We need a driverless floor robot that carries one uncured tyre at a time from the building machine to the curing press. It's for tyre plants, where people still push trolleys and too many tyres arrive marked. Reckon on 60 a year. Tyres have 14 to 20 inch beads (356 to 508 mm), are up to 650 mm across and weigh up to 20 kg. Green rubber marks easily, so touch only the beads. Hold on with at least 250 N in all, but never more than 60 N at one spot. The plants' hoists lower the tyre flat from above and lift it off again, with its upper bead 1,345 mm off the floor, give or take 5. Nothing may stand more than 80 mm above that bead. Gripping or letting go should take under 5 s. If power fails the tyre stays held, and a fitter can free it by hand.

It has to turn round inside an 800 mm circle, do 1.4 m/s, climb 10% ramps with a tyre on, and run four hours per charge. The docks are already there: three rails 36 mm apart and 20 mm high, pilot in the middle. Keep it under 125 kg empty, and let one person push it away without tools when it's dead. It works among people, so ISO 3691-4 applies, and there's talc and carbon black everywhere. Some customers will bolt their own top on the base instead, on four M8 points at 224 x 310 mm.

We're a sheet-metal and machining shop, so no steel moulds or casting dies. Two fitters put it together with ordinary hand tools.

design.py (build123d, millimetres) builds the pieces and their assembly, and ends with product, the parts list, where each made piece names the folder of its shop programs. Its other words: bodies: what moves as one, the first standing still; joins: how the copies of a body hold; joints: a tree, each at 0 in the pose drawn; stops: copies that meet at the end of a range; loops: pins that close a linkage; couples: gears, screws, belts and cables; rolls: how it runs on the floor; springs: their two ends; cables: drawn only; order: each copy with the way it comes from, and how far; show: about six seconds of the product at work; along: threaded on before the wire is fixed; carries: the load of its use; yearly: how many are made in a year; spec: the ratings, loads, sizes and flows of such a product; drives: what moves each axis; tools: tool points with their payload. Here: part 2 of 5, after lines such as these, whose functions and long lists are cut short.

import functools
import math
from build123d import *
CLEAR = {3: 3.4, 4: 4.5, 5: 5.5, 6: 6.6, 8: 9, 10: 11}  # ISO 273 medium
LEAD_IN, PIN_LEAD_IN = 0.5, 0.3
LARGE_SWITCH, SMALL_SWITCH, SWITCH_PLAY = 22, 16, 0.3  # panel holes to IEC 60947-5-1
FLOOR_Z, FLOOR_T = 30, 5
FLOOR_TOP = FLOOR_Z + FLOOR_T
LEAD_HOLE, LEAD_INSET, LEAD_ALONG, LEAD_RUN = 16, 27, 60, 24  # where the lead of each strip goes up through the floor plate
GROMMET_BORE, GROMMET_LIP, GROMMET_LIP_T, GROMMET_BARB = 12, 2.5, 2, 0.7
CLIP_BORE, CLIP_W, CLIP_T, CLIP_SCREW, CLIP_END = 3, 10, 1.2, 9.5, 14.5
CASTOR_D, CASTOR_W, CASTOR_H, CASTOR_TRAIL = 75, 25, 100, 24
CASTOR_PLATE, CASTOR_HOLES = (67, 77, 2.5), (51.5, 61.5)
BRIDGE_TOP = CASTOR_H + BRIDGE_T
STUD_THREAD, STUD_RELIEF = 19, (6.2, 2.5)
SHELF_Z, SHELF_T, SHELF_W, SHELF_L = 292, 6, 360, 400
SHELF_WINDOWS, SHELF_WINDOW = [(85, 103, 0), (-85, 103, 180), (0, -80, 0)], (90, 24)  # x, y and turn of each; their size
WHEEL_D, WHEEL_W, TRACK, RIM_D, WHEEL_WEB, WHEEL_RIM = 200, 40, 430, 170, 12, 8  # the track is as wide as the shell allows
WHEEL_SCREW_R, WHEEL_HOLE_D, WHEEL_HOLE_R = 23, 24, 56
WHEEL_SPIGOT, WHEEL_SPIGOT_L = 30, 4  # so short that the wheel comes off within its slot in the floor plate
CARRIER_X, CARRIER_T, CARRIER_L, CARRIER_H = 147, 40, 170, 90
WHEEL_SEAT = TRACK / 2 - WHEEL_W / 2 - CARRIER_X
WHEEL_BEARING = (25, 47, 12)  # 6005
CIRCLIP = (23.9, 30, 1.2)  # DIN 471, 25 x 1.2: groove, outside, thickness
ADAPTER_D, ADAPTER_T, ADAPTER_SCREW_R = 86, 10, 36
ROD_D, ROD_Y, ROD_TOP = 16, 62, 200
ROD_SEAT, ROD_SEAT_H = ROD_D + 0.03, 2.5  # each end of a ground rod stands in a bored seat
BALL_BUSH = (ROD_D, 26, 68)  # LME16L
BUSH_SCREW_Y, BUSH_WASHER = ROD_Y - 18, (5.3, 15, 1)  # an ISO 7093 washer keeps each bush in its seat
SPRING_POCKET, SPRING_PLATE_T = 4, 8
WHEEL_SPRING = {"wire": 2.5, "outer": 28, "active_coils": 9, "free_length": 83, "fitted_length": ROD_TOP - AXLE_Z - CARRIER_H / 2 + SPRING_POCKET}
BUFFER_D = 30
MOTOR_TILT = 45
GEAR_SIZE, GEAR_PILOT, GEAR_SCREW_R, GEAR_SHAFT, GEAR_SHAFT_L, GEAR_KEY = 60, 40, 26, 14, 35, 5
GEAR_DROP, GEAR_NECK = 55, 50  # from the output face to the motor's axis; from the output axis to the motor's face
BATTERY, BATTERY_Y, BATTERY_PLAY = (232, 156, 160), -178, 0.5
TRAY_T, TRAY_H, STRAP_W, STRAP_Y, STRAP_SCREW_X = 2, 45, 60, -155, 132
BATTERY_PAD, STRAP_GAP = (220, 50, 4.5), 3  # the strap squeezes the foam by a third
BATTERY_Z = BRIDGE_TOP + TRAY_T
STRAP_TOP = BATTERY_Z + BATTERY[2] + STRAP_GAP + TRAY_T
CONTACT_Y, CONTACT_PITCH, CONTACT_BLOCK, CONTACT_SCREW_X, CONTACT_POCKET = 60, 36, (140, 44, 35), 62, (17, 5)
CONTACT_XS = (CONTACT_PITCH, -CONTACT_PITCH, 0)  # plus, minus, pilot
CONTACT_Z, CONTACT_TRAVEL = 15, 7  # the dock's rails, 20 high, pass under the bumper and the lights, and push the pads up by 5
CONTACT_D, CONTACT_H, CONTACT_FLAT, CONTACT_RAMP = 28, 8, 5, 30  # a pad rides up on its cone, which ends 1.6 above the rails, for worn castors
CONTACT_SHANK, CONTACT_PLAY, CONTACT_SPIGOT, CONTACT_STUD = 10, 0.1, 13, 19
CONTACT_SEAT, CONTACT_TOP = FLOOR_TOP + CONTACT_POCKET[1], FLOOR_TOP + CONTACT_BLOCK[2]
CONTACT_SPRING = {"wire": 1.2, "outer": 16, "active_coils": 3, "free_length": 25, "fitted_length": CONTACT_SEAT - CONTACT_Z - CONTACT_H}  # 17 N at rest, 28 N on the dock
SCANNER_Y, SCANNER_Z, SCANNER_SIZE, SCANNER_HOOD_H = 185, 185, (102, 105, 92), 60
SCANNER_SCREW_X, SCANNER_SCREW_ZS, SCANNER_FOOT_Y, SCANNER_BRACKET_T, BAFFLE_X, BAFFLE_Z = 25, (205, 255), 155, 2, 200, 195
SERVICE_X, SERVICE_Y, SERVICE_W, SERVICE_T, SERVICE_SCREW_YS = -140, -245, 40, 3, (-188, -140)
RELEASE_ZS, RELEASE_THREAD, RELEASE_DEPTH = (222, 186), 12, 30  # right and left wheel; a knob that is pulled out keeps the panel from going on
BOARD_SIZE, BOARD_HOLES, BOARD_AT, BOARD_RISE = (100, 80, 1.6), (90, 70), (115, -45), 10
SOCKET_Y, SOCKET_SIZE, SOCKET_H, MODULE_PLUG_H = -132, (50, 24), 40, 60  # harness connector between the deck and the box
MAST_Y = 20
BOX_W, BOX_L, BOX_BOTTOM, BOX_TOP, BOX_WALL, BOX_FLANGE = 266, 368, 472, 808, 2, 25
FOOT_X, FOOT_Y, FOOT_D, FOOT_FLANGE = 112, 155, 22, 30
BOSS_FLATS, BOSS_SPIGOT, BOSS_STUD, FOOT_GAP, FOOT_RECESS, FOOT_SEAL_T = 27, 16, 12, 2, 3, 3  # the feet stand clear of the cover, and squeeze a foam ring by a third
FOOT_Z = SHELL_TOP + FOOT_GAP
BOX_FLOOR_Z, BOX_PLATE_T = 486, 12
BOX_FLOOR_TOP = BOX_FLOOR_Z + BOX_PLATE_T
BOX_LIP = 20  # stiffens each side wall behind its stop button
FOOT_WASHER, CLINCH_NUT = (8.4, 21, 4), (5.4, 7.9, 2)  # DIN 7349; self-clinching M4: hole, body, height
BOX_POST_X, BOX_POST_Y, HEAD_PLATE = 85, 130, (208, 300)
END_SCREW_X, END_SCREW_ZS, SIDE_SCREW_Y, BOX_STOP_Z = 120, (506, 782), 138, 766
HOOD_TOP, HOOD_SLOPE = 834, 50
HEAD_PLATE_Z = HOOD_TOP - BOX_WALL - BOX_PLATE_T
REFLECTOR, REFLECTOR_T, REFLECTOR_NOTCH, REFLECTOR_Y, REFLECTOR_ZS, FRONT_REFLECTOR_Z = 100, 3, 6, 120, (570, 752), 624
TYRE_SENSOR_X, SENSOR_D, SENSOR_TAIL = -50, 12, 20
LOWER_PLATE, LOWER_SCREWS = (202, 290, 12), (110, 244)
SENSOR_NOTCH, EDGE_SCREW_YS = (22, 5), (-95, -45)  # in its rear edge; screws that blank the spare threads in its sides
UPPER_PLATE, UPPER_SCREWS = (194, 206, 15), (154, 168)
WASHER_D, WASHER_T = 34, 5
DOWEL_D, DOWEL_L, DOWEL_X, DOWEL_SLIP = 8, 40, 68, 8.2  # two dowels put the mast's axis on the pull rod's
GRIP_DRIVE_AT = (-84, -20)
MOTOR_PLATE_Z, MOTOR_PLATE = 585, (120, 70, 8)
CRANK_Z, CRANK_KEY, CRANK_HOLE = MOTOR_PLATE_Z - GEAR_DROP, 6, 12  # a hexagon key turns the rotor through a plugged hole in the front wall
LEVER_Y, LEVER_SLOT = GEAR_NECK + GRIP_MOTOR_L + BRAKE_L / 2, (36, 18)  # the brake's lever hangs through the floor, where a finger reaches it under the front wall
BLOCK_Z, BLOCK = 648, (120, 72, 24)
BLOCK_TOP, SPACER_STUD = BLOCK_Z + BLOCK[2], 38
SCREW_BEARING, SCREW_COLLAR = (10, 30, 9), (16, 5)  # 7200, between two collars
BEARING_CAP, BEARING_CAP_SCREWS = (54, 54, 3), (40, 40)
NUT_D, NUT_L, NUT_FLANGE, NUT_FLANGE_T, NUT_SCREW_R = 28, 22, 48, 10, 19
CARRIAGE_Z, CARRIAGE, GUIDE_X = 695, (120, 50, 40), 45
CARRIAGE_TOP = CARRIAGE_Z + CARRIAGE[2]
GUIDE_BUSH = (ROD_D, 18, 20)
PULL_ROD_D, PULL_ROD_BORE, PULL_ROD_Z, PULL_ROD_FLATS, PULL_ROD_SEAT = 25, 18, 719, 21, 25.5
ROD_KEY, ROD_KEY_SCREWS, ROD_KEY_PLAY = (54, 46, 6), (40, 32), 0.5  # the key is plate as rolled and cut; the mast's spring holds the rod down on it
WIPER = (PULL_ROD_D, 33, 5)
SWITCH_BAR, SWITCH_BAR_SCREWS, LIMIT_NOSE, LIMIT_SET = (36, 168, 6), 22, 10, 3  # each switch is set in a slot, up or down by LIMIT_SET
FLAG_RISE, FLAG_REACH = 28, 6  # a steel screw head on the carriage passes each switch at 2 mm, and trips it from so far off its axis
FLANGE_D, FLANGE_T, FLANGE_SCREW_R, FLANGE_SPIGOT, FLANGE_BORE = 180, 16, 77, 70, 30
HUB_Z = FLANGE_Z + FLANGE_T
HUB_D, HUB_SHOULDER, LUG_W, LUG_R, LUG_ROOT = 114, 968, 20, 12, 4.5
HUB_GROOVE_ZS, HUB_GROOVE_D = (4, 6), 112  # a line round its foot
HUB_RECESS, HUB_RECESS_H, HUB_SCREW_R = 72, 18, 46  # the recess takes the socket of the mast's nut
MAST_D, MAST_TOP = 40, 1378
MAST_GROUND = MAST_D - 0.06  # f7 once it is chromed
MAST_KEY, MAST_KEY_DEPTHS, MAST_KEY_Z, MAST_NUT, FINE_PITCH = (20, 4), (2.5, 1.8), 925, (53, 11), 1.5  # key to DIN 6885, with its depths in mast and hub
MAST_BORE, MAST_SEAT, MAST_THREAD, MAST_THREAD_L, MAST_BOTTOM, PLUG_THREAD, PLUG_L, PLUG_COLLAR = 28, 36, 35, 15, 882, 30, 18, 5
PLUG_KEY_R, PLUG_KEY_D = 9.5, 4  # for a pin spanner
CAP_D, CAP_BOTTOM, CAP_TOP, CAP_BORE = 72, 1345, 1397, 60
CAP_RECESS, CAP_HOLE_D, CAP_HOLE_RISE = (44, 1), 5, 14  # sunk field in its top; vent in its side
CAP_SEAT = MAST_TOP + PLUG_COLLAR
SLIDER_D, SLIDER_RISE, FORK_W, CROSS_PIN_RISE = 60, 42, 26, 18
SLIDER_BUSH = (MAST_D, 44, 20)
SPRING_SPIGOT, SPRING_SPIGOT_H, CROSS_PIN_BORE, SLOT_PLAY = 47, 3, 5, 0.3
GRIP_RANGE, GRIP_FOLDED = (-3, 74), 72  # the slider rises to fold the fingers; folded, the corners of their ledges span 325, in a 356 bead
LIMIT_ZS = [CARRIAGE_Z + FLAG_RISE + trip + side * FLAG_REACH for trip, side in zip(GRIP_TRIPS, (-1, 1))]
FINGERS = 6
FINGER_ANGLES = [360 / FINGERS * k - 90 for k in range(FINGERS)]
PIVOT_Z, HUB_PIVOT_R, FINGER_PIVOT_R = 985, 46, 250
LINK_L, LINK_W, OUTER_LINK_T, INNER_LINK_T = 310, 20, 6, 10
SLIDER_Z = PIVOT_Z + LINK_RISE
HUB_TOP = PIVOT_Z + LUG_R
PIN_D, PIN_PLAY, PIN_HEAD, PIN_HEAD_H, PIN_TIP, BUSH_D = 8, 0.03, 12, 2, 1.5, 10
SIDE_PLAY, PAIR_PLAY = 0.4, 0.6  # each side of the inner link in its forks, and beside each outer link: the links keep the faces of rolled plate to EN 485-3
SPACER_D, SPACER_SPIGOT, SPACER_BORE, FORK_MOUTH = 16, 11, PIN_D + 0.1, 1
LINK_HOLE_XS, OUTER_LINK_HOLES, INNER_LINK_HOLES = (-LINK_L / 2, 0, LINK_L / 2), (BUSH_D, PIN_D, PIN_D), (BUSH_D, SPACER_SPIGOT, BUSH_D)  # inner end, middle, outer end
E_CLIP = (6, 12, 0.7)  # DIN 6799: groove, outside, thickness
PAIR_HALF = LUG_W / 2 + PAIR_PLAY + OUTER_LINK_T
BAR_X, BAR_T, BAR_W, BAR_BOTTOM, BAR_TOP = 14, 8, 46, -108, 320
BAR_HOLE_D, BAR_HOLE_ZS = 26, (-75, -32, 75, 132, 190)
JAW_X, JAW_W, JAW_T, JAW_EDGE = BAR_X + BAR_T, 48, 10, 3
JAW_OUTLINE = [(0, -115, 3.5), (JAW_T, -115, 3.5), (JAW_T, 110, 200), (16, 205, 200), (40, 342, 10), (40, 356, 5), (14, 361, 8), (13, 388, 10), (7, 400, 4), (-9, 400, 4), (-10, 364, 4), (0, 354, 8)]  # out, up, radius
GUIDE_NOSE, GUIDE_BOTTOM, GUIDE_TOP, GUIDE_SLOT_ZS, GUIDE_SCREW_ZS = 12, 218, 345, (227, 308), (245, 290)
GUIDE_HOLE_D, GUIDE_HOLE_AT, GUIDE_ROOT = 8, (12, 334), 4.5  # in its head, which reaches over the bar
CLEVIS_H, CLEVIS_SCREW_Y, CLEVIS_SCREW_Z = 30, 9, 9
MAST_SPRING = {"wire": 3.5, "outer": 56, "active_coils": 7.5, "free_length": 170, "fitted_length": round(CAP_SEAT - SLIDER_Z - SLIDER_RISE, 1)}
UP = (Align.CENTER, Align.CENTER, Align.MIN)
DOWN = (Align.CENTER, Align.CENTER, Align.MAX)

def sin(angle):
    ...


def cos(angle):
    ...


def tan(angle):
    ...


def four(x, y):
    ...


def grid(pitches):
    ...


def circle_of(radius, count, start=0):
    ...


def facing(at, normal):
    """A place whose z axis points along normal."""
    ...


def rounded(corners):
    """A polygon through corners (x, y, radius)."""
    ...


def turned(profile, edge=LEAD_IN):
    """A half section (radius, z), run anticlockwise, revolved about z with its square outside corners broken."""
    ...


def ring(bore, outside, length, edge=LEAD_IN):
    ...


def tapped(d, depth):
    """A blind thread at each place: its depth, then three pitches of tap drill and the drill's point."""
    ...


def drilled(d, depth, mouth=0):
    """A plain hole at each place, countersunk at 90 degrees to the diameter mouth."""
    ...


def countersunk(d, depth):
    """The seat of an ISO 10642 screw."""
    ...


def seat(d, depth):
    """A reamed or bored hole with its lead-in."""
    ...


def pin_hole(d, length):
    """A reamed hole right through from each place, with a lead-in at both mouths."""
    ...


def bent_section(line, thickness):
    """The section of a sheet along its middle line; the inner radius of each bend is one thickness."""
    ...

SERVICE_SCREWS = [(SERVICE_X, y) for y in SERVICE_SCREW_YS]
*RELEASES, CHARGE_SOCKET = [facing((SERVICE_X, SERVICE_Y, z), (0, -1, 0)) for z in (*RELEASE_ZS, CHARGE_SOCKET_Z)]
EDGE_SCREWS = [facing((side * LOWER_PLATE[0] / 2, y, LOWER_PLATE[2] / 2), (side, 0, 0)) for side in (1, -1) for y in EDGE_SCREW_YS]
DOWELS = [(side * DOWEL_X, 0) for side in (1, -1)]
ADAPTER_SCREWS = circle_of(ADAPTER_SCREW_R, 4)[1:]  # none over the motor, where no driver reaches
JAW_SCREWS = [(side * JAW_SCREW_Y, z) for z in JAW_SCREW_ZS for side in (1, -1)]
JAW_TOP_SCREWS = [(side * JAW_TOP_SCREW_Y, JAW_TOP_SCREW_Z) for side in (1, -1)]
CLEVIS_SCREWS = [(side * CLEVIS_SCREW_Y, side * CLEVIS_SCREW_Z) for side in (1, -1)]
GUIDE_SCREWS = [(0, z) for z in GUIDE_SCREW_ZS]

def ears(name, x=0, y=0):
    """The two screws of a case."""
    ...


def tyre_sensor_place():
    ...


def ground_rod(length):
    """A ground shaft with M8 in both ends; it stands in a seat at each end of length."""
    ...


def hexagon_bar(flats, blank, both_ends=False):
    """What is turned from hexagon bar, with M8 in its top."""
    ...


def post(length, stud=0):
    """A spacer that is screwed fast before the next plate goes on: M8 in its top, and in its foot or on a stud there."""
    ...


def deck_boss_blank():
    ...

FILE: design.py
def make_deck_boss():
    """Screwed into the deck; its spigot passes the top cover and pilots the foot, so that the bolt's force goes by the plastic."""
    return hexagon_bar(BOSS_FLATS, deck_boss_blank())


# ---------------------------------------------------------------- drive module
def make_carrier():
    """z runs outward along the axle, y upward."""
    _, outside, width = WHEEL_BEARING
    with BuildPart() as carrier:
        with BuildSketch():
            RectangleRounded(CARRIER_L, CARRIER_H, 6)
        extrude(amount=CARRIER_T)
        with Locations(facing((0, 0, 0), (0, 0, -1))):
            seat(outside, 3 * width)
            drilled(outside - 5, CARRIER_T)
        with Locations(*[facing((x, y, 0), (0, 0, -1)) for x, y in circle_of(ADAPTER_SCREW_R, 4, MOTOR_TILT)]):  # three of them serve on each side
            tapped(6, 12)
        with Locations(*[facing((side * ROD_Y, -CARRIER_H / 2, CARRIER_T / 2), (0, -1, 0)) for side in (1, -1)]):
            seat(BALL_BUSH[1], BALL_BUSH[2])
        with Locations(*[facing((side * BUSH_SCREW_Y, -CARRIER_H / 2, CARRIER_T / 2), (0, -1, 0)) for side in (1, -1)]):
            tapped(5, 11)
        with Locations(*[facing((side * ROD_Y, CARRIER_H / 2, CARRIER_T / 2), (0, 1, 0)) for side in (1, -1)]):
            seat(WHEEL_SPRING["outer"] + 2, SPRING_POCKET)
            drilled(ROD_D + 2, CARRIER_H)
    return carrier.part


def make_bearing_spacer():
    return ring(WHEEL_BEARING[1] - 6, WHEEL_BEARING[1] - 0.2, WHEEL_BEARING[2])


def axle_blank():
    bore, journal, groove, shoulder = GEAR_SHAFT / 2, WHEEL_BEARING[0] / 2, CIRCLIP[0] / 2, 3 * WHEEL_BEARING[2]
    flange, spigot, end = CARRIER_T + 1, WHEEL_SPIGOT / 2 - 0.02, WHEEL_SEAT + WHEEL_SPIGOT_L
    return turned([(bore, -4), (journal, -4), (journal, -CIRCLIP[2] - 0.1), (groove, -CIRCLIP[2] - 0.1), (groove, 0), (journal, 0), (journal, shoulder), (journal + 3, shoulder), (journal + 3, flange),
                   (WHEEL_SCREW_R + 8, flange), (WHEEL_SCREW_R + 8, WHEEL_SEAT), (spigot, WHEEL_SEAT), (spigot, end), (bore, end)])


def make_axle():
    with BuildPart() as axle:
        add(axle_blank())
        with PolarLocations(WHEEL_SCREW_R, 6):  # M6
            Hole(6 / 2)
        with Locations((0, 0, WHEEL_SEAT / 2)):  # keyway to DIN 6885
            Box(GEAR_SHAFT / 2 + 2.3, GEAR_KEY, 2 * WHEEL_SEAT, align=(Align.MIN, Align.CENTER, Align.CENTER), mode=Mode.SUBTRACT)
    return axle.part


def wheel_blank():
    rim, bore = RIM_D / 2 - 0.05, WHEEL_SPIGOT / 2
    return turned([(bore, 0), (rim, 0), (rim, WHEEL_W), (RIM_D / 2 - WHEEL_RIM, WHEEL_W), (RIM_D / 2 - WHEEL_RIM, WHEEL_WEB), (bore, WHEEL_WEB)], 1)


def make_wheel():
    with BuildPart() as wheel:
        add(wheel_blank())
        with PolarLocations(WHEEL_SCREW_R, 6):
            Hole(CLEAR[6] / 2)
        with PolarLocations(WHEEL_HOLE_R, 6, 30):
            Hole(WHEEL_HOLE_D / 2)
    return wheel.part


def make_adapter():
    """Joins the gearbox (z = 0) to the carrier, and shuts the bearings in."""
    with BuildPart() as adapter:
        add(ring(GEAR_PILOT, ADAPTER_D, ADAPTER_T))
        with Locations(*ADAPTER_SCREWS):
            Hole(CLEAR[6] / 2)
        with Locations(*[(x, y, ADAPTER_T) for x, y in circle_of(GEAR_SCREW_R, 4, 45)]):
            CounterBoreHole(CLEAR[5] / 2, 4.5, 5.5)
    return adapter.part


def make_suspension_rod():
    return ground_rod(ROD_TOP - FLOOR_TOP)


def make_spring_plate():
    with BuildPart() as plate:
        with BuildSketch():
            SlotCenterToCenter(2 * ROD_Y, CARRIER_T, rotation=90)
        extrude(amount=SPRING_PLATE_T)
        with Locations((0, ROD_Y), (0, -ROD_Y)):
            Hole(CLEAR[8] / 2)
        with Locations(*[facing((0, side * ROD_Y, 0), (0, 0, -1)) for side in (1, -1)]):
            seat(ROD_SEAT, ROD_SEAT_H)
        Hole(8 / 2)  # M8, bump buffer
    return plate.part


def coil(spring):
    return ring(spring["outer"] - 2 * spring["wire"], spring["outer"], spring["fitted_length"], 0)


def make_wheel_spring():
    return coil(WHEEL_SPRING)


# ---------------------------------------------------------------- battery, contacts, scanner bracket, board
def make_battery_tray():
    half, middle = (BATTERY[1] + TRAY_T) / 2 + BATTERY_PLAY, TRAY_T / 2
    with BuildPart() as tray:
        with BuildSketch(Plane.YZ):
            add(bent_section([(-half, TRAY_H), (-half, middle), (half, middle), (half, TRAY_H)], TRAY_T))
        extrude(amount=STRAP_SCREW_X + 12, both=True)
        with Locations(*[(side * STRAP_SCREW_X, STRAP_Y - BATTERY_Y) for side in (1, -1)]):
            Hole(CLEAR[6] / 2)
    return tray.part


def make_battery_strap():
    leg, toe, middle, top = (BATTERY[0] + TRAY_T) / 2 + BATTERY_PLAY, STRAP_SCREW_X + 12, TRAY_T / 2, STRAP_TOP - BATTERY_Z
    with BuildPart() as strap:
        with BuildSketch(Plane.XZ):
            add(bent_section([(-toe, middle), (-leg, middle), (-leg, top - middle), (leg, top - middle), (leg, middle), (toe, middle)], TRAY_T))
        extrude(amount=STRAP_W / 2, both=True)
        with Locations((STRAP_SCREW_X, 0), (-STRAP_SCREW_X, 0)):
            Hole(CLEAR[6] / 2)
    return strap.part


def make_contact_block():
    """Guides and insulates the three pads; their springs stand in its pockets."""
    with BuildPart() as block:
        with BuildSketch():
            RectangleRounded(*CONTACT_BLOCK[:2], 6)
        extrude(amount=CONTACT_BLOCK[2])
        with Locations(*[facing((x, 0, 0), (0, 0, -1)) for x in CONTACT_XS]):
            seat(*CONTACT_POCKET)
            drilled(CONTACT_SHANK, CONTACT_BLOCK[2])
        with GridLocations(2 * CONTACT_SCREW_X, 0, 2, 1):
            Hole(CLEAR[5] / 2)
    return block.part


def make_charging_contact():
    """A pad, a spigot for its spring that is also its upper stop, a shank and an M8 stud; z = 0 is the shoulder, whose nut rests on the block."""
    face, collar, shank = CONTACT_Z - CONTACT_TOP, CONTACT_SEAT - CONTACT_TRAVEL - CONTACT_TOP, (CONTACT_SHANK - CONTACT_PLAY) / 2
    cone, neck, relief = (CONTACT_D - CONTACT_FLAT) / 2 * tan(CONTACT_RAMP), STUD_RELIEF[0] / 2, STUD_RELIEF[1]
    return turned([(0, face), (CONTACT_FLAT / 2, face), (CONTACT_D / 2, face + cone), (CONTACT_D / 2, face + CONTACT_H), (CONTACT_SPIGOT / 2, face + CONTACT_H), (CONTACT_SPIGOT / 2, collar), (shank, collar),
                   (shank, 0), (neck, 0), (neck, relief), (4, relief), (4, CONTACT_STUD), (0, CONTACT_STUD)])


def make_contact_spring():
    return coil(CONTACT_SPRING)


def make_service_bracket():
    """Hangs under the shelf, beside the battery."""
    leg, level = SERVICE_Y + SERVICE_T / 2, SHELF_Z - SERVICE_T / 2
    with BuildPart() as angle:
        with BuildSketch(Plane.YZ.offset(SERVICE_X)):
            add(bent_section([(leg, min(RELEASE_ZS) - SERVICE_W / 2), (leg, level), (max(SERVICE_SCREW_YS) + 10, level)], SERVICE_T))
        extrude(amount=SERVICE_W / 2, both=True)
        with Locations(*RELEASES):
            drilled(RELEASE_THREAD + SWITCH_PLAY, SERVICE_T)
        with Locations(CHARGE_SOCKET):
            drilled(LARGE_SWITCH + SWITCH_PLAY, SERVICE_T)
        with Locations(*[(x, y, SHELF_Z) for x, y in SERVICE_SCREWS]):
            drilled(CLEAR[5], SERVICE_T)
    return angle.part


def make_scanner_bracket():
    """Its wings close the view into the base behind the visor's slot."""
    middle, top, neck = SCANNER_BRACKET_T / 2, SCANNER_SCREW_ZS[1] + 15 - BRIDGE_TOP, SCANNER_SIZE[0] / 2 - 6
    with BuildPart() as plate:
        with BuildSketch(Plane.YZ):
            add(bent_section([(SCANNER_FOOT_Y - SCANNER_Y - 12, middle), (-middle, middle), (-middle, top)], SCANNER_BRACKET_T))
        extrude(amount=BAFFLE_X - 22, both=True)
        with BuildSketch(Plane.XZ):
            for side in (1, -1):
                with Locations((side * (neck + BAFFLE_X / 2), BAFFLE_Z - BRIDGE_TOP + 100)):
                    RectangleRounded(BAFFLE_X, 200, 6)
        extrude(amount=10, both=True, mode=Mode.SUBTRACT)
        for side in (1, -1):
            with Locations((side * SCANNER_SCREW_X, SCANNER_FOOT_Y - SCANNER_Y)):
                Hole(CLEAR[6] / 2)
            with Locations(*[facing((side * SCANNER_SCREW_X, 0, z - BRIDGE_TOP), (0, 1, 0)) for z in SCANNER_SCREW_ZS]):
                Hole(CLEAR[5] / 2)
    return plate.part


def make_light_board():
    """Switches the floor lights, the sounders and the light rings of the push buttons, and reads the buttons."""
    with BuildPart() as board:
        with BuildSketch():
            Rectangle(*BOARD_SIZE[:2])
            with Locations(*grid(BOARD_HOLES)):
                Circle(3.2 / 2, mode=Mode.SUBTRACT)
        extrude(amount=BOARD_SIZE[2])
    return board.part


# ---------------------------------------------------------------- box
def make_box_foot():
    """Its recess sits on the spigot of a deck boss."""
    bore, recess, rim, shank, top = CLEAR[8] / 2, BOSS_SPIGOT / 2, FOOT_FLANGE / 2, FOOT_D / 2, BOX_FLOOR_Z - FOOT_Z
    return turned([(recess, 0), (rim, 0), (rim, 4), (shank, 4), (shank, top), (bore, top), (bore, FOOT_RECESS), (recess, FOOT_RECESS)])


def make_box_floor():
    half = BOX_W / 2 - BOX_WALL
    with BuildPart() as floor:
        with BuildSketch():
            RectangleRounded(2 * half, BOX_L - 6 * BOX_WALL, 6)
            with Locations((0, SOCKET_Y - MAST_Y)):
                RectangleRounded(SOCKET_SIZE[0] + 4, SOCKET_SIZE[1] + 4, 6, mode=Mode.SUBTRACT)  # the plug is pulled from inside the box
            with Locations((0, LEVER_Y)):
                SlotOverall(*LEVER_SLOT, rotation=90, mode=Mode.SUBTRACT)
        extrude(amount=BOX_PLATE_T)
        with Locations(*four(FOOT_X, FOOT_Y), *four(BOX_POST_X, BOX_POST_Y)):
            Hole(CLEAR[8] / 2)
        with Locations(*[(GRIP_DRIVE_AT[0], GRIP_DRIVE_AT[1] + x) for x, _ in ears("Servo drive")]):  # M4
            Hole(4 / 2)
        with Locations(*[facing((x, y, BOX_PLATE_T / 2), (x, 0, 0)) for x, y in four(half, SIDE_SCREW_Y)]):
            tapped(5, 12)
    return floor.part


def make_box_post():
    return post(HEAD_PLATE_Z - BOX_FLOOR_TOP)


def make_head_plate():
    with BuildPart() as plate:
        with BuildSketch():
            RectangleRounded(*HEAD_PLATE, 10)
            with Locations((0, 80), (0, -80)):
                RectangleRounded(130, 50, 15, mode=Mode.SUBTRACT)
        extrude(amount=BOX_PLATE_T)
        with Locations(*[(x, y, BOX_PLATE_T) for x, y in four(BOX_POST_X, BOX_POST_Y) + [(GUIDE_X, 0), (-GUIDE_X, 0)]]):
            countersunk(8, BOX_PLATE_T)
        with Locations(*[facing((side * GUIDE_X, 0, 0), (0, 0, -1)) for side in (1, -1)]):
            seat(ROD_SEAT, ROD_SEAT_H)
        with Locations(*grid(LOWER_SCREWS)):  # M6
            Hole(6 / 2)
        with Locations(*[(x, y, BOX_PLATE_T) for x, y in DOWELS]):
            seat(DOWEL_D, BOX_PLATE_T)
        with Locations((0, 0, BOX_PLATE_T)):
            seat(WIPER[1], WIPER[2])
            drilled(PULL_ROD_D + 1, BOX_PLATE_T)
    return plate.part


def make_side_wall():
    """A channel with a lip along its top; its flanges carry the nuts of the end walls."""
    web, flange, toe = (BOX_W - BOX_WALL) / 2, BOX_L / 2 - 1.5 * BOX_WALL, BOX_W / 2 - BOX_FLANGE
    top = BOX_TOP - BOX_BOTTOM - 0.5
    with BuildPart() as wall:
        extrude(bent_section([(toe, -flange), (web, -flange), (web, flange), (toe, flange)], BOX_WALL), amount=top - 2 * BOX_WALL)
        with BuildSketch(Plane.XZ):
            add(bent_section([(web, top - 4 * BOX_WALL), (web, top - BOX_WALL / 2), (BOX_W / 2 - BOX_LIP, top - BOX_WALL / 2)], BOX_WALL))
        extrude(amount=flange - 2 * BOX_WALL, both=True)
        with Locations(*[facing((END_SCREW_X, 0, z - BOX_BOTTOM), (0, 1, 0)) for z in END_SCREW_ZS]):
            Hole(CLINCH_NUT[0] / 2)
        with Locations(*[facing((web, side * SIDE_SCREW_Y, BOX_FLOOR_Z + BOX_PLATE_T / 2 - BOX_BOTTOM), (1, 0, 0)) for side in (1, -1)]):
            Hole(CLEAR[5] / 2)
        with Locations(facing((web, 0, BOX_STOP_Z - BOX_BOTTOM), (1, 0, 0))):
            Hole((LARGE_SWITCH + SWITCH_PLAY) / 2)
    return wall.part


def make_end_wall():
    """Flat; y runs up from its lower edge."""
    with BuildPart() as wall:
        with BuildSketch():
            RectangleRounded(BOX_W - 2 * BOX_WALL, BOX_TOP - BOX_BOTTOM - 0.5, 2, align=(Align.CENTER, Align.MIN))
            with Locations(*[(side * END_SCREW_X, z - BOX_BOTTOM) for side in (1, -1) for z in END_SCREW_ZS]):
                Circle(CLEAR[4] / 2, mode=Mode.SUBTRACT)
        extrude(amount=BOX_WALL)
    return wall.part


def make_front_wall():
    with BuildPart() as wall:
        add(make_end_wall())
        with Locations((0, CRANK_Z - BOX_BOTTOM)):
            Hole(CRANK_HOLE / 2)
    return wall.part


def make_hood():
    """A flat top with four mitred slopes, at its height in the box."""
    rise, middle, gap = HOOD_TOP - BOX_TOP, BOX_WALL / 2, 0.5
    run = rise / tan(HOOD_SLOPE)
    knee = run + 2 * BOX_WALL * tan(HOOD_SLOPE / 2)  # from the rim in to where the bend starts
    with BuildPart() as hood:
        with Locations((0, 0, HOOD_TOP)):
            Box(BOX_W - 2 * knee, BOX_L - 2 * knee, BOX_WALL, align=DOWN)
        for turn, out, half in ((0, BOX_W / 2, BOX_L / 2), (90, BOX_L / 2, BOX_W / 2), (180, BOX_W / 2, BOX_L / 2), (270, BOX_L / 2, BOX_W / 2)):
            crease = (out - run - middle * tan(HOOD_SLOPE / 2), HOOD_TOP - middle)
            slant = rise / sin(HOOD_SLOPE) - 2 * BOX_WALL
            flat_from = 2 * BOX_WALL * tan(HOOD_SLOPE / 2)
            with BuildPart(mode=Mode.PRIVATE) as slope:
                with BuildSketch(Plane.XZ):
                    add(bent_section([(out - knee - 1, crease[1]), crease, (crease[0] + slant * cos(HOOD_SLOPE), crease[1] - slant * sin(HOOD_SLOPE))], BOX_WALL))
                extrude(amount=half - knee - gap, both=True)
                with BuildSketch(Plane((out - run, 0, HOOD_TOP), (0, 1, 0), (-sin(HOOD_SLOPE), 0, -cos(HOOD_SLOPE)))):
                    length = rise / sin(HOOD_SLOPE) - BOX_WALL
                    wide = half - knee - gap + (length - flat_from) * cos(HOOD_SLOPE)
                    Polygon((knee + gap - half, flat_from), (half - knee - gap, flat_from), (wide, length), (-wide, length), align=None)
                extrude(amount=BOX_WALL)
            add(slope.part.rotate(Axis.Z, turn))
        with Locations(*grid(LOWER_SCREWS), *DOWELS):
            Hole(CLEAR[8] / 2, HOOD_TOP + 1)
        Hole((FLANGE_BORE - 2) / 2, HOOD_TOP + 1)
        with Locations(tyre_sensor_place()):
            Hole((SENSOR_D + SWITCH_PLAY) / 2, 2 * BOX_WALL)
    return hood.part

def make_reflector():
    with BuildPart() as tile:
        with BuildSketch():
            Rectangle(REFLECTOR, REFLECTOR)
            with GridLocations(REFLECTOR, REFLECTOR, 2, 2):
                RectangleRounded(2 * REFLECTOR_NOTCH, 2 * REFLECTOR_NOTCH, 2, mode=Mode.SUBTRACT)
        extrude(amount=REFLECTOR_T)
    return tile.part


def make_lower_plate():
    with BuildPart() as plate:
        with BuildSketch():
            RectangleRounded(*LOWER_PLATE[:2], 5)
            with Locations((TYRE_SENSOR_X, -LOWER_PLATE[1] / 2)):
                RectangleRounded(SENSOR_NOTCH[0], 2 * SENSOR_NOTCH[1], 4, mode=Mode.SUBTRACT)
        extrude(amount=LOWER_PLATE[2])
        Hole(FLANGE_BORE / 2)
        with Locations(*grid(LOWER_SCREWS)):
            Hole(CLEAR[6] / 2)
        with Locations(*[facing((x, y, 0), (0, 0, -1)) for x, y in DOWELS]):
            seat(DOWEL_SLIP, DOWEL_L)
        with Locations(*grid(UPPER_SCREWS)):  # M6
            Hole(6 / 2)
        with Locations(*EDGE_SCREWS):
            tapped(5, 10)
    return plate.part


def make_upper_plate():
    with BuildPart() as plate:
        with BuildSketch():
            RectangleRounded(*UPPER_PLATE[:2], 5)
        extrude(amount=UPPER_PLATE[2])
        with Locations((0, 0, UPPER_PLATE[2])):
            seat(FLANGE_SPIGOT, UPPER_PLATE[2])
        with Locations(*grid(UPPER_SCREWS)):
            Hole(CLEAR[6] / 2)
        with Locations(*[facing((x, y, 0), (0, 0, -1)) for x, y in DOWELS]):
            seat(DOWEL_SLIP, DOWEL_L)
        with PolarLocations(FLANGE_SCREW_R, 12, 15):  # M6
            Hole(6 / 2)
    return plate.part


def make_clamp_washer():
    bore, mouth = CLEAR[6] / 2, 1.12 * 6
    return turned([(bore, 0), (WASHER_D / 2, 0), (WASHER_D / 2, WASHER_T - 2), (WASHER_D / 2 - 3, WASHER_T), (mouth, WASHER_T), (bore, WASHER_T - mouth + bore)])


# ---------------------------------------------------------------- screw actuator
def make_motor_plate():
    with BuildPart() as plate:
        with BuildSketch():
            RectangleRounded(*MOTOR_PLATE[:2], 10)
        extrude(amount=MOTOR_PLATE[2])
        with Locations(facing((0, 0, 0), (0, 0, -1))):
            seat(GEAR_PILOT, MOTOR_PLATE[2])
        with PolarLocations(GEAR_SCREW_R, 4, 45):
            Hole(CLEAR[5] / 2)
        with GridLocations(2 * GUIDE_X, 0, 2, 1):
            Hole(CLEAR[8] / 2)
    return plate.part


def make_motor_spacer():
    """Its stud passes the bearing block and draws a guide rod into its seat."""
    return post(BLOCK_Z - MOTOR_PLATE_Z - MOTOR_PLATE[2], SPACER_STUD)


def make_screw_collar():
    return ring(SCREW_BEARING[0], *SCREW_COLLAR, 0.2)


def make_bearing_block():
    with BuildPart() as block:
        with BuildSketch():
            RectangleRounded(*BLOCK[:2], 8)
        extrude(amount=BLOCK[2])
        with Locations((0, 0, BLOCK[2])):
            seat(SCREW_BEARING[1], 2 * SCREW_BEARING[2])
            drilled(SCREW_BEARING[1] - 6, BLOCK[2])
            with Locations(*grid(BEARING_CAP_SCREWS)):
                tapped(4, 9)
            with GridLocations(2 * GUIDE_X, 0, 2, 1):
                seat(ROD_SEAT, ROD_SEAT_H)
        with GridLocations(2 * GUIDE_X, 0, 2, 1):
            Hole(CLEAR[8] / 2)
        with Locations(*[facing((side * SWITCH_BAR_SCREWS / 2, -BLOCK[1] / 2, BLOCK[2] / 2), (0, -1, 0)) for side in (1, -1)]):
            tapped(5, 12)
    return block.part


def make_bearing_cap():
    with BuildPart() as cap:
        with BuildSketch():
            RectangleRounded(*BEARING_CAP[:2], 6)
            Circle(SCREW_BEARING[1] / 2 - 3, mode=Mode.SUBTRACT)
            with Locations(*grid(BEARING_CAP_SCREWS)):
                Circle(CLEAR[4] / 2, mode=Mode.SUBTRACT)
        extrude(amount=BEARING_CAP[2])
    return cap.part


def make_guide_rod():
    return ground_rod(HEAD_PLATE_Z - BLOCK_TOP)


def make_carriage():
    """Carries the bronze nut below and the pull rod above; the guide rods keep it from turning."""
    with BuildPart() as carriage:
        with BuildSketch():
            RectangleRounded(*CARRIAGE[:2], 10)
        extrude(amount=CARRIAGE[2])
        with Locations(facing((0, 0, 0), (0, 0, -1))):
            seat(NUT_D, NUT_L + 1)
            with Locations((GUIDE_X, 0), (-GUIDE_X, 0)):
                seat(GUIDE_BUSH[1], CARRIAGE[2])
        with Locations((0, 0, CARRIAGE[2])):
            seat(PULL_ROD_SEAT, CARRIAGE[2])
            with Locations(*grid(ROD_KEY_SCREWS)):
                tapped(4, 12)
        with Locations(*[facing((x, y, 0), (0, 0, -1)) for x, y in circle_of(NUT_SCREW_R, 4, 45)]):
            tapped(5, 12)
        with Locations(facing((0, -CARRIAGE[1] / 2, FLAG_RISE), (0, -1, 0))):
            tapped(5, 7.5)
    return carriage.part


def pull_rod_blank():
    return ring(PULL_ROD_BORE, PULL_ROD_D, round(SLIDER_Z + CROSS_PIN_RISE - PULL_ROD_Z) + 14, 1)


def make_pull_rod():
    """Two flats at its foot, square to the cross hole, take the rod key; the lead screw runs up inside it."""
    with BuildPart() as tube:
        add(pull_rod_blank())
        with Locations(*[facing((side * PULL_ROD_D / 2, 0, SLIDER_Z + CROSS_PIN_RISE - PULL_ROD_Z), (side, 0, 0)) for side in (1, -1)]):
            drilled(PIN_D, PULL_ROD_D / 2, PIN_D + 2)
        with Locations((0, 0, CARRIAGE_TOP - ROD_KEY_PLAY - PULL_ROD_Z)), PolarLocations(PULL_ROD_FLATS / 2, 2):
            Box(PULL_ROD_D, PULL_ROD_D, ROD_KEY[2] + ROD_KEY_PLAY, align=(Align.MIN, Align.CENTER, Align.MIN), mode=Mode.SUBTRACT)
    return tube.part


def make_rod_key():
    """A fork on the carriage: it pushes and pulls the rod, and holds its cross hole in line with the mast's slot."""
    gap, back, mouth = (PULL_ROD_FLATS + ROD_KEY_PLAY) / 2, PULL_ROD_D / 2 + 0.5, -ROD_KEY[1] / 2
    with BuildPart() as fork:
        with BuildSketch():
            RectangleRounded(*ROD_KEY[:2], 4)
            right = [(gap + 2, mouth, 0), (gap, mouth + 4, 0), (gap, back, 3)]
            add(rounded(right + [(-x, y, r) for x, y, r in right[::-1]]), mode=Mode.SUBTRACT)
        extrude(amount=ROD_KEY[2])
        with Locations(*[(x, y, ROD_KEY[2]) for x, y in grid(ROD_KEY_SCREWS)]):
            countersunk(4, ROD_KEY[2])
    return fork.part


def make_switch_bar():
    """Flat; y runs up from the underside of the bearing block."""
    with BuildPart() as bar:
        with BuildSketch():
            RectangleRounded(*SWITCH_BAR[:2], 4, align=(Align.CENTER, Align.MIN))
            with Locations(*[(side * SWITCH_BAR_SCREWS / 2, BLOCK[2] / 2) for side in (1, -1)]):
                Circle(CLEAR[5] / 2, mode=Mode.SUBTRACT)
            with Locations(*[(0, z - BLOCK_Z) for z in LIMIT_ZS]):
                SlotCenterToCenter(2 * LIMIT_SET, SENSOR_D + SWITCH_PLAY, rotation=90, mode=Mode.SUBTRACT)
        extrude(amount=SWITCH_BAR[2])
    return bar.part


# ---------------------------------------------------------------- mast
def flange_blank():
    bore, lower, upper = FLANGE_BORE / 2, FLANGE_SPIGOT / 2 - 0.02, HUB_RECESS / 2 - 0.02
    return turned([(bore, -4), (lower, -4), (lower, 0), (FLANGE_D / 2, 0), (FLANGE_D / 2, FLANGE_T), (upper, FLANGE_T), (upper, FLANGE_T + 3), (bore, FLANGE_T + 3)], 1)


def make_mast_flange():
    with BuildPart() as flange:
        add(flange_blank())
        with PolarLocations(FLANGE_SCREW_R, 12, 15):
            Hole(CLEAR[6] / 2)
        with Locations(*[facing((x, y, 0), (0, 0, -1)) for x, y in circle_of(HUB_SCREW_R, FINGERS)]):
            countersunk(6, FLANGE_T)
    return flange.part


def star(radius, core, arm, root):
    """Six arms on a round core, with a cutter's radius between them."""
    with BuildSketch() as outline:
        with PolarLocations(0, FINGERS, FINGER_ANGLES[0]):
            Rectangle(radius + 5, arm, align=(Align.MIN, Align.CENTER))
        Circle(core)
        fillet([v for v in outline.vertices() if math.hypot(v.X, v.Y) < radius - 10], root)
    return outline.sketch


def hub_blank():
    seat_r, recess_r, top = MAST_SEAT / 2, HUB_RECESS / 2, HUB_TOP - HUB_Z
    groove = [(HUB_D / 2, HUB_GROOVE_ZS[0]), *[(HUB_GROOVE_D / 2, z) for z in HUB_GROOVE_ZS], (HUB_D / 2, HUB_GROOVE_ZS[1])]
    return turned([(recess_r, 0), (HUB_D / 2, 0), *groove, (HUB_D / 2, top), (seat_r + PIN_LEAD_IN, top), (seat_r, top - PIN_LEAD_IN), (seat_r, HUB_RECESS_H), (recess_r, HUB_RECESS_H)], 1)


def hub_outline():
    """Six lugs, as milled out of the hub's top."""
    return star(HUB_D / 2, MAST_SEAT / 2, LUG_W, LUG_ROOT)


def pivot_places(radius, z, half):
    """The mouths of the six pin holes, half a width to one side of each arm."""
    return [Rot(0, 0, angle) * facing((radius, half, z), (0, 1, 0)) for angle in FINGER_ANGLES]


def make_fixed_hub():
    with BuildPart() as hub:
        add(hub_blank())
        with BuildSketch(Plane.XY.offset(HUB_SHOULDER - HUB_Z)):
            Circle(HUB_D)
            add(hub_outline(), mode=Mode.SUBTRACT)
        extrude(amount=HUB_TOP - HUB_SHOULDER, mode=Mode.SUBTRACT)
        with Locations(*pivot_places(HUB_PIVOT_R, PIVOT_Z - HUB_Z, LUG_W / 2)):
            drilled(PIN_D, LUG_W, PIN_D + 2 * PIN_LEAD_IN)
        Box(MAST_SEAT / 2 + MAST_KEY_DEPTHS[1], MAST_KEY[1], HUB_TOP - HUB_Z, align=(Align.MIN, Align.CENTER, Align.MIN), mode=Mode.SUBTRACT)  # keyway
        with Locations(*[facing((x, y, 0), (0, 0, -1)) for x, y in circle_of(HUB_SCREW_R, FINGERS)]):
            tapped(6, 16)
    return hub.part


def mast_blank(d=MAST_GROUND):
    """d: the outside, which is ground last. The shoulder's edge is barely broken, so that 170 mm2 bear on the hub."""
    thread_end, seat_r, bore, shoulder, top = HUB_Z + HUB_RECESS_H + 5 - MAST_BOTTOM, MAST_SEAT / 2 - 0.02, MAST_BORE / 2, HUB_TOP - MAST_BOTTOM, MAST_TOP - MAST_BOTTOM
    low, high = MAST_GROUND / 2 - 0.2, MAST_GROUND / 2 - 1
    return turned([(bore, 0), (MAST_THREAD / 2, 0), (MAST_THREAD / 2, thread_end), (seat_r, thread_end + 1), (seat_r, shoulder), (low, shoulder), (d / 2, shoulder + d / 2 - low), (d / 2, top - d / 2 + high), (high, top),
                   (PLUG_THREAD / 2, top), (PLUG_THREAD / 2, top - PLUG_L - 6), (bore, top - PLUG_L - 6)])


def make_mast():
    """M35 x 1.5 outside at its foot, M30 x 1.5 inside at its head; the ends of the slot stop the cross pin, and the key lines it up with the hub's lugs."""
    with BuildPart() as mast:
        add(mast_blank())
        with BuildSketch(Plane.YZ):
            with Locations((0, SLIDER_Z + CROSS_PIN_RISE + sum(GRIP_RANGE) / 2 - MAST_BOTTOM)):
                SlotCenterToCenter(GRIP_RANGE[1] - GRIP_RANGE[0] - SLOT_PLAY, PIN_D + SLOT_PLAY, rotation=90)
        extrude(amount=MAST_D, both=True, mode=Mode.SUBTRACT)
        with BuildSketch(Plane.YZ.offset(MAST_SEAT / 2 - MAST_KEY_DEPTHS[0])):
            with Locations((0, MAST_KEY_Z - MAST_BOTTOM)):
                SlotOverall(*MAST_KEY, rotation=90)
        extrude(amount=MAST_D, mode=Mode.SUBTRACT)
    return mast.part


def mast_plug_blank():
    relief = PLUG_THREAD / 2 - 1.2
    return turned([(5, -PLUG_L), (PLUG_THREAD / 2, -PLUG_L), (PLUG_THREAD / 2, -4), (relief, -4), (relief, 0), (MAST_D / 2 - 1, 0), (MAST_D / 2 - 1, PLUG_COLLAR), (5, PLUG_COLLAR)])


def make_mast_plug():  # M30 x 1.5 outside, M10 inside
    with BuildPart() as plug:
        add(mast_plug_blank())
        with PolarLocations(PLUG_KEY_R, 2):
            Hole(PLUG_KEY_D / 2)
    return plug.part


def cap_blank():
    bore, mouth, floor, top = CLEAR[10] / 2, 1.12 * 10, CAP_SEAT - CAP_BOTTOM, CAP_TOP - CAP_BOTTOM
    field, sunk = CAP_RECESS[0] / 2, top - CAP_RECESS[1]
    return turned([(CAP_BORE / 2, 1), (CAP_BORE / 2 + 1, 0), (CAP_D / 2 - 2, 0), (CAP_D / 2, 4), (CAP_D / 2, top - 14), (CAP_D / 2 - 9, top), (field, top), (field, sunk), (mouth, sunk),
                   (bore, sunk - mouth + bore), (bore, floor), (CAP_BORE / 2, floor)], 0)


def make_cap():
    with BuildPart() as cap:
        add(cap_blank())
        with Locations(facing((0, CAP_D / 2, CAP_HOLE_RISE), (0, 1, 0))):
            drilled(CAP_HOLE_D, CAP_D / 2)
    return cap.part


def make_mast_spring():
    return coil(MAST_SPRING)


def slider_blank():
    bore, spigot, top = SLIDER_BUSH[1] / 2, SPRING_SPIGOT / 2, SLIDER_RISE + SPRING_SPIGOT_H
    return turned([(bore, -LUG_R), (HUB_D / 2, -LUG_R), (HUB_D / 2, LUG_R), (SLIDER_D / 2, LUG_R), (SLIDER_D / 2, SLIDER_RISE), (spigot, SLIDER_RISE), (spigot, top), (bore, top)])


def slider_outline():
    """Six forks, as milled out of the flange."""
    slot = INNER_LINK_T + 2 * SIDE_PLAY
    with BuildSketch() as outline:
        add(star(HUB_D / 2, SLIDER_D / 2 + 1.5, FORK_W, 3.2))
        with PolarLocations(HUB_PIVOT_R - LINK_W / 2 - 3.5, FINGERS, FINGER_ANGLES[0]):
            RectangleRounded(HUB_D, slot, 3.2, align=(Align.MIN, Align.CENTER), mode=Mode.SUBTRACT)
        with PolarLocations(HUB_D / 2 - FORK_MOUTH - slot / 2, FINGERS, FINGER_ANGLES[0]):  # lead-in of each fork
            Polygon((0, 0), (10, -10), (10, 10), align=None, mode=Mode.SUBTRACT)
    return outline.sketch


def make_slider():
    """z = 0 is the height of its pivots."""
    with BuildPart() as slider:
        add(slider_blank())
        with BuildSketch():
            Circle(HUB_D)
            add(slider_outline(), mode=Mode.SUBTRACT)
        extrude(amount=LUG_R + 1, both=True, mode=Mode.SUBTRACT)
        with Locations(*pivot_places(HUB_PIVOT_R, 0, FORK_W / 2)):
            pin_hole(PIN_D, FORK_W)
        with Locations(facing((SLIDER_D / 2, 0, CROSS_PIN_RISE), (1, 0, 0))):
            seat(PIN_D, SLIDER_D)
    return slider.part


# ---------------------------------------------------------------- scissors and fingers
def link(thickness, holes):
    with BuildPart() as bar:
        with BuildSketch():
            SlotCenterToCenter(LINK_L, LINK_W)
        extrude(amount=thickness / 2, both=True)
        for x, d in zip(LINK_HOLE_XS, holes):
            with Locations((x, 0, thickness / 2)):
                pin_hole(d, thickness)
    return bar.part


def make_outer_link():
    return link(OUTER_LINK_T, OUTER_LINK_HOLES)


def make_inner_link():
    return link(INNER_LINK_T, INNER_LINK_HOLES)


def make_link_spacer():
    """Pressed into the inner link up to its shoulder, one from each side; the pair is the bearing of the middle pin."""
    bore, spigot, depth, top = SPACER_BORE / 2, SPACER_SPIGOT / 2 + 0.02, INNER_LINK_T / 2 - 0.1, (LUG_W - INNER_LINK_T) / 2
    return turned([(bore, -depth), (spigot, -depth), (spigot, 0), (SPACER_D / 2, 0), (SPACER_D / 2, top), (bore, top)], PIN_LEAD_IN)


def pin(grip, head=True):
    """A pivot pin about its middle, with a groove for an E-clip at one end and a head or a second groove at the other."""
    shank, groove, half = (PIN_D - PIN_PLAY) / 2, E_CLIP[0] / 2, grip / 2 + 0.05
    clip = half + E_CLIP[2] + 0.05
    grooved = [(shank, half), (groove, half), (groove, clip), (shank, clip), (shank, clip + PIN_TIP - 0.4), (shank - 0.4, clip + PIN_TIP), (0, clip + PIN_TIP)]
    headed = [(0, -half - PIN_HEAD_H), (PIN_HEAD / 2 - 0.4, -half - PIN_HEAD_H), (PIN_HEAD / 2, 0.4 - half - PIN_HEAD_H), (PIN_HEAD / 2, -half), (shank, -half)]
    return turned((headed if head else [(r, -z) for r, z in grooved[::-1]]) + grooved, 0)


def make_hub_pin():
    return pin(2 * PAIR_HALF, head=False)


def make_long_pin():
    return pin(2 * PAIR_HALF)


def make_short_pin():
    return pin(FORK_W)


def on_bar(spots, x, out):
    """Places on an upright face of a finger, from their y and z; out is 1 on a face that looks away from the mast."""
    return [facing((x, y, z), (out, 0, 0)) for y, z in spots]


def make_finger_bar():
    with BuildPart() as bar:
        with BuildSketch(Plane.YZ.offset(BAR_X)):
            with Locations((0, (BAR_TOP + BAR_BOTTOM) / 2)):
                RectangleRounded(BAR_W, BAR_TOP - BAR_BOTTOM, 3)
            with Locations(*[(0, z) for z in BAR_HOLE_ZS]):
                Circle(BAR_HOLE_D / 2, mode=Mode.SUBTRACT)
        extrude(amount=BAR_T)
        with Locations(*on_bar(JAW_SCREWS, JAW_X, 1)):  # M4
            drilled(4, BAR_T)
        with Locations(*on_bar(CLEVIS_SCREWS + GUIDE_SCREWS, JAW_X, 1), *on_bar(JAW_TOP_SCREWS, BAR_X, -1)):
            countersunk(4, BAR_T)
    return bar.part


def make_jaw():
    """The tyre's upper bead lies on the ledge below the tip."""
    with BuildPart() as jaw:
        with BuildSketch(Plane.XZ):
            add(rounded([(JAW_X + x, z, radius) for x, z, radius in JAW_OUTLINE]))
        extrude(amount=JAW_W / 2, both=True)
        fillet(jaw.edges().group_by(Axis.Y)[0] + jaw.edges().group_by(Axis.Y)[-1], JAW_EDGE)
        with Locations(*on_bar(JAW_SCREWS, JAW_X + JAW_T, 1)):
            countersunk(4, JAW_T)
        with Locations(*on_bar(JAW_TOP_SCREWS, JAW_X, -1)):
            tapped(4, 14)
    return jaw.part


def make_finger_guide():
    """The pin of the outer links runs in its slot."""
    with BuildPart() as guide:
        with BuildSketch(Plane.XZ):
            head = BAR_TOP + GUIDE_ROOT
            add(rounded([(-GUIDE_NOSE, GUIDE_BOTTOM, 8), (BAR_X, GUIDE_BOTTOM, 0), (BAR_X, head, GUIDE_ROOT), (JAW_X, head, 0), (JAW_X, GUIDE_TOP, 3), (-GUIDE_NOSE, GUIDE_TOP, 10)]))
            with Locations(GUIDE_HOLE_AT):
                Circle(GUIDE_HOLE_D / 2, mode=Mode.SUBTRACT)
            with Locations((0, sum(GUIDE_SLOT_ZS) / 2)):
                SlotCenterToCenter(GUIDE_SLOT_ZS[1] - GUIDE_SLOT_ZS[0], PIN_D + 0.1, rotation=90, mode=Mode.SUBTRACT)
        extrude(amount=LUG_W / 2, both=True)
        with Locations(*on_bar(GUIDE_SCREWS, BAR_X, 1)):  # M4, through to the slot
            drilled(4, BAR_X)
    return guide.part


def make_clevis():
    nose, half = LINK_W / 2, CLEVIS_H / 2
    with BuildPart() as clevis:
        with BuildSketch(Plane.XZ):
            add(rounded([(-nose, -half, 9), (BAR_X, -half, 0), (BAR_X, half, 0), (-nose, half, 9)]))
        extrude(amount=FORK_W / 2, both=True)
        with Locations((nose + 1, 0)):
            Box(2 * LINK_W, INNER_LINK_T + 2 * SIDE_PLAY, CLEVIS_H, align=(Align.MAX, Align.CENTER, Align.CENTER), mode=Mode.SUBTRACT)
        with Locations(Pos(-nose, 0) * Rot(0, 0, 45)):  # lead-in of the fork
            mouth = (INNER_LINK_T / 2 + SIDE_PLAY + FORK_MOUTH) / cos(45)
            Box(mouth, mouth, CLEVIS_H, mode=Mode.SUBTRACT)
        with Locations(facing((0, FORK_W / 2, 0), (0, 1, 0))):
            pin_hole(PIN_D, FORK_W)
        with Locations(*on_bar(CLEVIS_SCREWS, BAR_X, 1)):
            tapped(4, 9.5)
    return clevis.part


# ---------------------------------------------------------------- bought parts, drawn to their sizes
def screw(d, length, head, key):
    """head: its half section from the shank out and over the top; key: the socket across flats."""
    top = head[-1][1]
    with BuildPart() as part:
        add(turned([(0, -length), (d / 2, -length), *head, (0, top)], 0))
        with BuildSketch(Plane.XY.offset(top)):
            RegularPolygon(key / 2, 6, major_radius=False)
        extrude(amount=-0.35 * d, mode=Mode.SUBTRACT)
    return part.part


@functools.cache
def cap_screw(d, length):  # ISO 4762
    head, key = {3: (5.5, 2.5), 4: (7, 3), 5: (8.5, 4), 6: (10, 5), 8: (13, 6)}[d]
    return screw(d, length, [(d / 2, 0), (head / 2, 0), (head / 2, d)], key)


@functools.cache
def button_screw(d, length):  # ISO 7380
    head, key = {3: (5.7, 2), 4: (7.6, 2.5), 5: (9.5, 3), 6: (10.5, 4), 8: (14, 5)}[d]
    return screw(d, length, [(d / 2, 0), (head / 2, 0), (head / 2, 0.1 * d), (0.4 * head, 0.35 * d), (0.25 * head, 0.55 * d)], key)


def make_panel_screw():  # ISO 7380-2, M5 x 8
    return screw(5, 8, [(2.5, 0), (5.9, 0), (5.9, 0.8), (4.6, 1), (3.8, 1.9), (2.4, 2.75)], 3)


@functools.cache
def flat_screw(d, length):  # ISO 10642
    return screw(d, length, [(d / 2, -0.62 * d), (1.12 * d, 0)], {4: 2.5, 6: 4, 8: 5, 10: 6}[d])


@functools.cache
def hex_nut(d, flats, height):
    with BuildPart() as nut:
        with BuildSketch():
            RegularPolygon(flats / 2, 6, major_radius=False)
            Circle(d / 2, mode=Mode.SUBTRACT)
        extrude(amount=height)
    return nut.part


@functools.cache
def slotted_nut(d, outside, height):  # DIN 981
    with BuildPart() as nut:
        add(ring(d, outside, height))
        with PolarLocations(outside / 2, 4):
            Box(3, 4, height, align=UP, mode=Mode.SUBTRACT)
    return nut.part


@functools.cache
def open_ring(groove, outside, thickness, mouth):
    """An E-clip or a circlip, open toward +x."""
    with BuildPart() as clip:
        with BuildSketch():
            Circle(outside / 2)
            Circle(groove / 2, mode=Mode.SUBTRACT)
            Rectangle(outside, mouth, align=(Align.MIN, Align.CENTER), mode=Mode.SUBTRACT)
        extrude(amount=thickness)
    return clip.part


@functools.cache
def bush(bore, outside, length):
    return ring(bore + 0.05, outside, length, 0.2)


@functools.cache
def bearing_rings(bore, outside, width):
    race = bore + 0.32 * (outside - bore)
    return ring(bore, race, width, 0.5), ring(race + 0.2, outside, width, 0.5)


def buffer(height, stud):
    """An elastic stop; its M8 stud only locates it, and is cut flush with the plate."""
    return turned([(0, -stud), (4, -stud), (4, 0), (BUFFER_D / 2, 0), (BUFFER_D / 2, height - 3), (BUFFER_D / 2 - 3, height), (0, height)], 0)


def make_mast_key():  # DIN 6885 A, h9
    with BuildPart() as key:
        with BuildSketch():
            SlotOverall(MAST_KEY[0] - 0.1, MAST_KEY[1] - 0.03)
        extrude(amount=MAST_KEY[1])
        chamfer(key.edges().group_by(Axis.Z)[0] + key.edges().group_by(Axis.Z)[-1], 0.2)
    return key.part


def make_cable_clip():
    """A P-clip: the cable runs along y, the screw is at +x."""
    loop, bend = (CLIP_BORE + CLIP_T) / 2, 1 + CLIP_T / 2
    middle, leg = loop + CLIP_T / 2, 1.5 * CLIP_T + 0.2
    fall = math.degrees(math.asin((middle - leg - bend) / (loop + bend)))
    with BuildPart() as band:
        with BuildLine(Plane.XZ) as path:
            Line((CLIP_END, CLIP_T / 2), (0, CLIP_T / 2))
            CenterArc((0, middle), loop, -90, -270 - fall)
            CenterArc(((loop + bend) * cos(fall), leg + bend), bend, 180 - fall, 90 + fall)
            Line(((loop + bend) * cos(fall), leg), (CLIP_END, leg))
        with BuildSketch(Plane((CLIP_END, 0, CLIP_T / 2), (0, 1, 0), (-1, 0, 0))):
            Rectangle(CLIP_W, CLIP_T)
        sweep(path=path.line)
        with Locations((CLIP_SCREW, 0)):
            Hole(4.4 / 2)
    return band.part


def make_clinch_nut():
    hole, body, height = CLINCH_NUT
    return turned([(2, -0.9), (hole / 2, -0.9), (hole / 2, 0), (body / 2, 0), (body / 2, height), (2, height)], 0)


def make_cross_pin():  # ISO 8752
    with BuildPart() as spring_pin:
        add(ring(CROSS_PIN_BORE, PIN_D + 0.04, SLIDER_D))
        Box(0.5, PIN_D, SLIDER_D, align=(Align.CENTER, Align.MIN, Align.MIN), mode=Mode.SUBTRACT)
    return spring_pin.part


def make_rod_wiper():
    """Its lip is drawn as moulded, a seventh of its section into the rod."""
    rod, outside, height = WIPER[0] / 2, WIPER[1] / 2, WIPER[2]
    return turned([(rod + 0.5, 0), (outside + 0.02, 0), (outside + 0.02, height), (rod + 0.5, height), (rod - 0.65, height - 1)], 0)


def make_grommet():
    """Pushed in from above until its barb springs out under the plate."""
    bore, hole, lip = GROMMET_BORE / 2, LEAD_HOLE / 2, LEAD_HOLE / 2 + GROMMET_LIP
    return turned([(bore, -GROMMET_LIP_T), (hole - GROMMET_BARB, -GROMMET_LIP_T), (hole + GROMMET_BARB, 0), (hole, 0), (hole, FLOOR_T), (lip, FLOOR_T), (lip, FLOOR_T + GROMMET_LIP_T), (bore, FLOOR_T + GROMMET_LIP_T)], 0)


def cable_seal(holes):
    """A split rubber plate that lines a window of the shelf and grips its cables."""
    length, width = SHELF_WINDOW
    with BuildPart() as seal:
        with BuildSketch():
            SlotOverall(length, width)
        extrude(amount=SHELF_T)
        with BuildSketch(Plane.XY.offset(-GROMMET_LIP_T), Plane.XY.offset(SHELF_T)):
            SlotOverall(length + 2 * GROMMET_LIP, width + 2 * GROMMET_LIP)
        extrude(amount=GROMMET_LIP_T)
        for x, d in holes:
            with Locations((x, 0)):
                Hole(d / 2)
    return seal.part


def make_battery_pad():
    with BuildPart() as pad:
        Box(*BATTERY_PAD, align=UP)
    return pad.part


def make_tread():
    with BuildPart() as band:
        with BuildSketch(Plane.XZ):
            add(rounded([(RIM_D / 2, 0, 0), (WHEEL_D / 2, 0, 3), (WHEEL_D / 2, WHEEL_W, 3), (RIM_D / 2, WHEEL_W, 0)]))
        revolve(axis=Axis.Z)
    return band.part


def make_castor_plate():
    length, width, thickness = CASTOR_PLATE
    with BuildPart() as plate:
        with BuildSketch():
            RectangleRounded(length, width, 6)
            with Locations(*grid(CASTOR_HOLES)):
                Circle(4.1, mode=Mode.SUBTRACT)
        extrude(amount=-thickness)
        add(turned([(0, -16.6), (7, -16.6), (7, -14.1), (5, -14.1), (5, -7), (23, -7), (18, -thickness), (0, -thickness)], 0))  # upper race and king pin
    return plate.part


def make_castor_fork():
    """The wheel trails toward -y."""
    crown, axle, inside = -11.5, CASTOR_D / 2 - CASTOR_H, 16
    with BuildPart() as fork:
        with BuildSketch(Plane.YZ):
            add(rounded([(-25, crown, 0), (-CASTOR_TRAIL - 12, axle - 11, 10), (-CASTOR_TRAIL + 6, axle - 11, 10), (25, crown - 9, 0), (25, crown, 0)]))
        extrude(amount=inside + 2.5, both=True)
        with Locations((0, 0, crown - 2.5)):
            Box(2 * inside, 200, 200, align=DOWN, mode=Mode.SUBTRACT)
        add(turned([(0, crown), (25, crown), (23, -7.1), (0, -7.1)], 0))  # lower race
        Hole(5.1, 20)
        with Locations(facing((0, -CASTOR_TRAIL, axle), (1, 0, 0))):
            Cylinder(4, 2 * inside + 16)
    return fork.part


def make_castor_wheel():
    with BuildPart() as wheel:
        with BuildSketch(Plane.XZ):
            half = [(4.1, 15.8, 0), (9, 15.8, 0), (9, 6, 0), (26, 6, 0), (26, CASTOR_W / 2, 0), (CASTOR_D / 2, CASTOR_W / 2, 4)]
            add(rounded([(r, -z, radius) for r, z, radius in half] + half[::-1]))
        revolve(axis=Axis.Z)
    return wheel.part


MOTOR_AXIS = Plane((0, 0, -GEAR_DROP), (0, 1, 0), (1, 0, 0)).location  # in a gear motor: output along z, motor along x


def make_gearbox_case():
    half = GEAR_SIZE / 2
    with BuildPart() as case:
        add(turned([(0, -GEAR_DROP), (half - 0.5, -GEAR_DROP), (half - 0.5, 0), (GEAR_PILOT / 2 - 0.02, 0), (GEAR_PILOT / 2 - 0.02, 3), (0, 3)]))
        with BuildSketch(Plane.YZ.offset(-half)):
            with Locations((0, -GEAR_DROP)):
                RectangleRounded(GEAR_SIZE, GEAR_SIZE, 5)
        extrude(amount=half + GEAR_NECK)
        with Locations((0, 0, -GEAR_DROP)):  # room of the bevel stage
            Box(40, 40, 40, mode=Mode.SUBTRACT)
        with Locations((0, 0, 3)):
            drilled(17.1, GEAR_DROP)
        with Locations(MOTOR_AXIS * Pos(0, 0, GEAR_NECK)):
            drilled(17.1, GEAR_NECK)
        with PolarLocations(GEAR_SCREW_R, 4, 45):
            drilled(5, 10)
    return case.part


def make_gearbox_output():
    with BuildPart() as shaft:
        add(turned([(0, 11 - GEAR_DROP), (10.5, 11 - GEAR_DROP), (17, 17.5 - GEAR_DROP), (17, 19.9 - GEAR_DROP), (8.5, 19.9 - GEAR_DROP), (8.5, 3.1), (11, 3.1), (11, 5), (GEAR_SHAFT / 2, 5), (GEAR_SHAFT / 2, GEAR_SHAFT_L), (0, GEAR_SHAFT_L)]))
        with BuildSketch(Plane.YZ):  # key to DIN 6885
            with Locations((0, 20)):
                SlotOverall(25, GEAR_KEY - 0.04, rotation=90)
        extrude(amount=GEAR_SHAFT / 2 + 2)
    return shaft.part
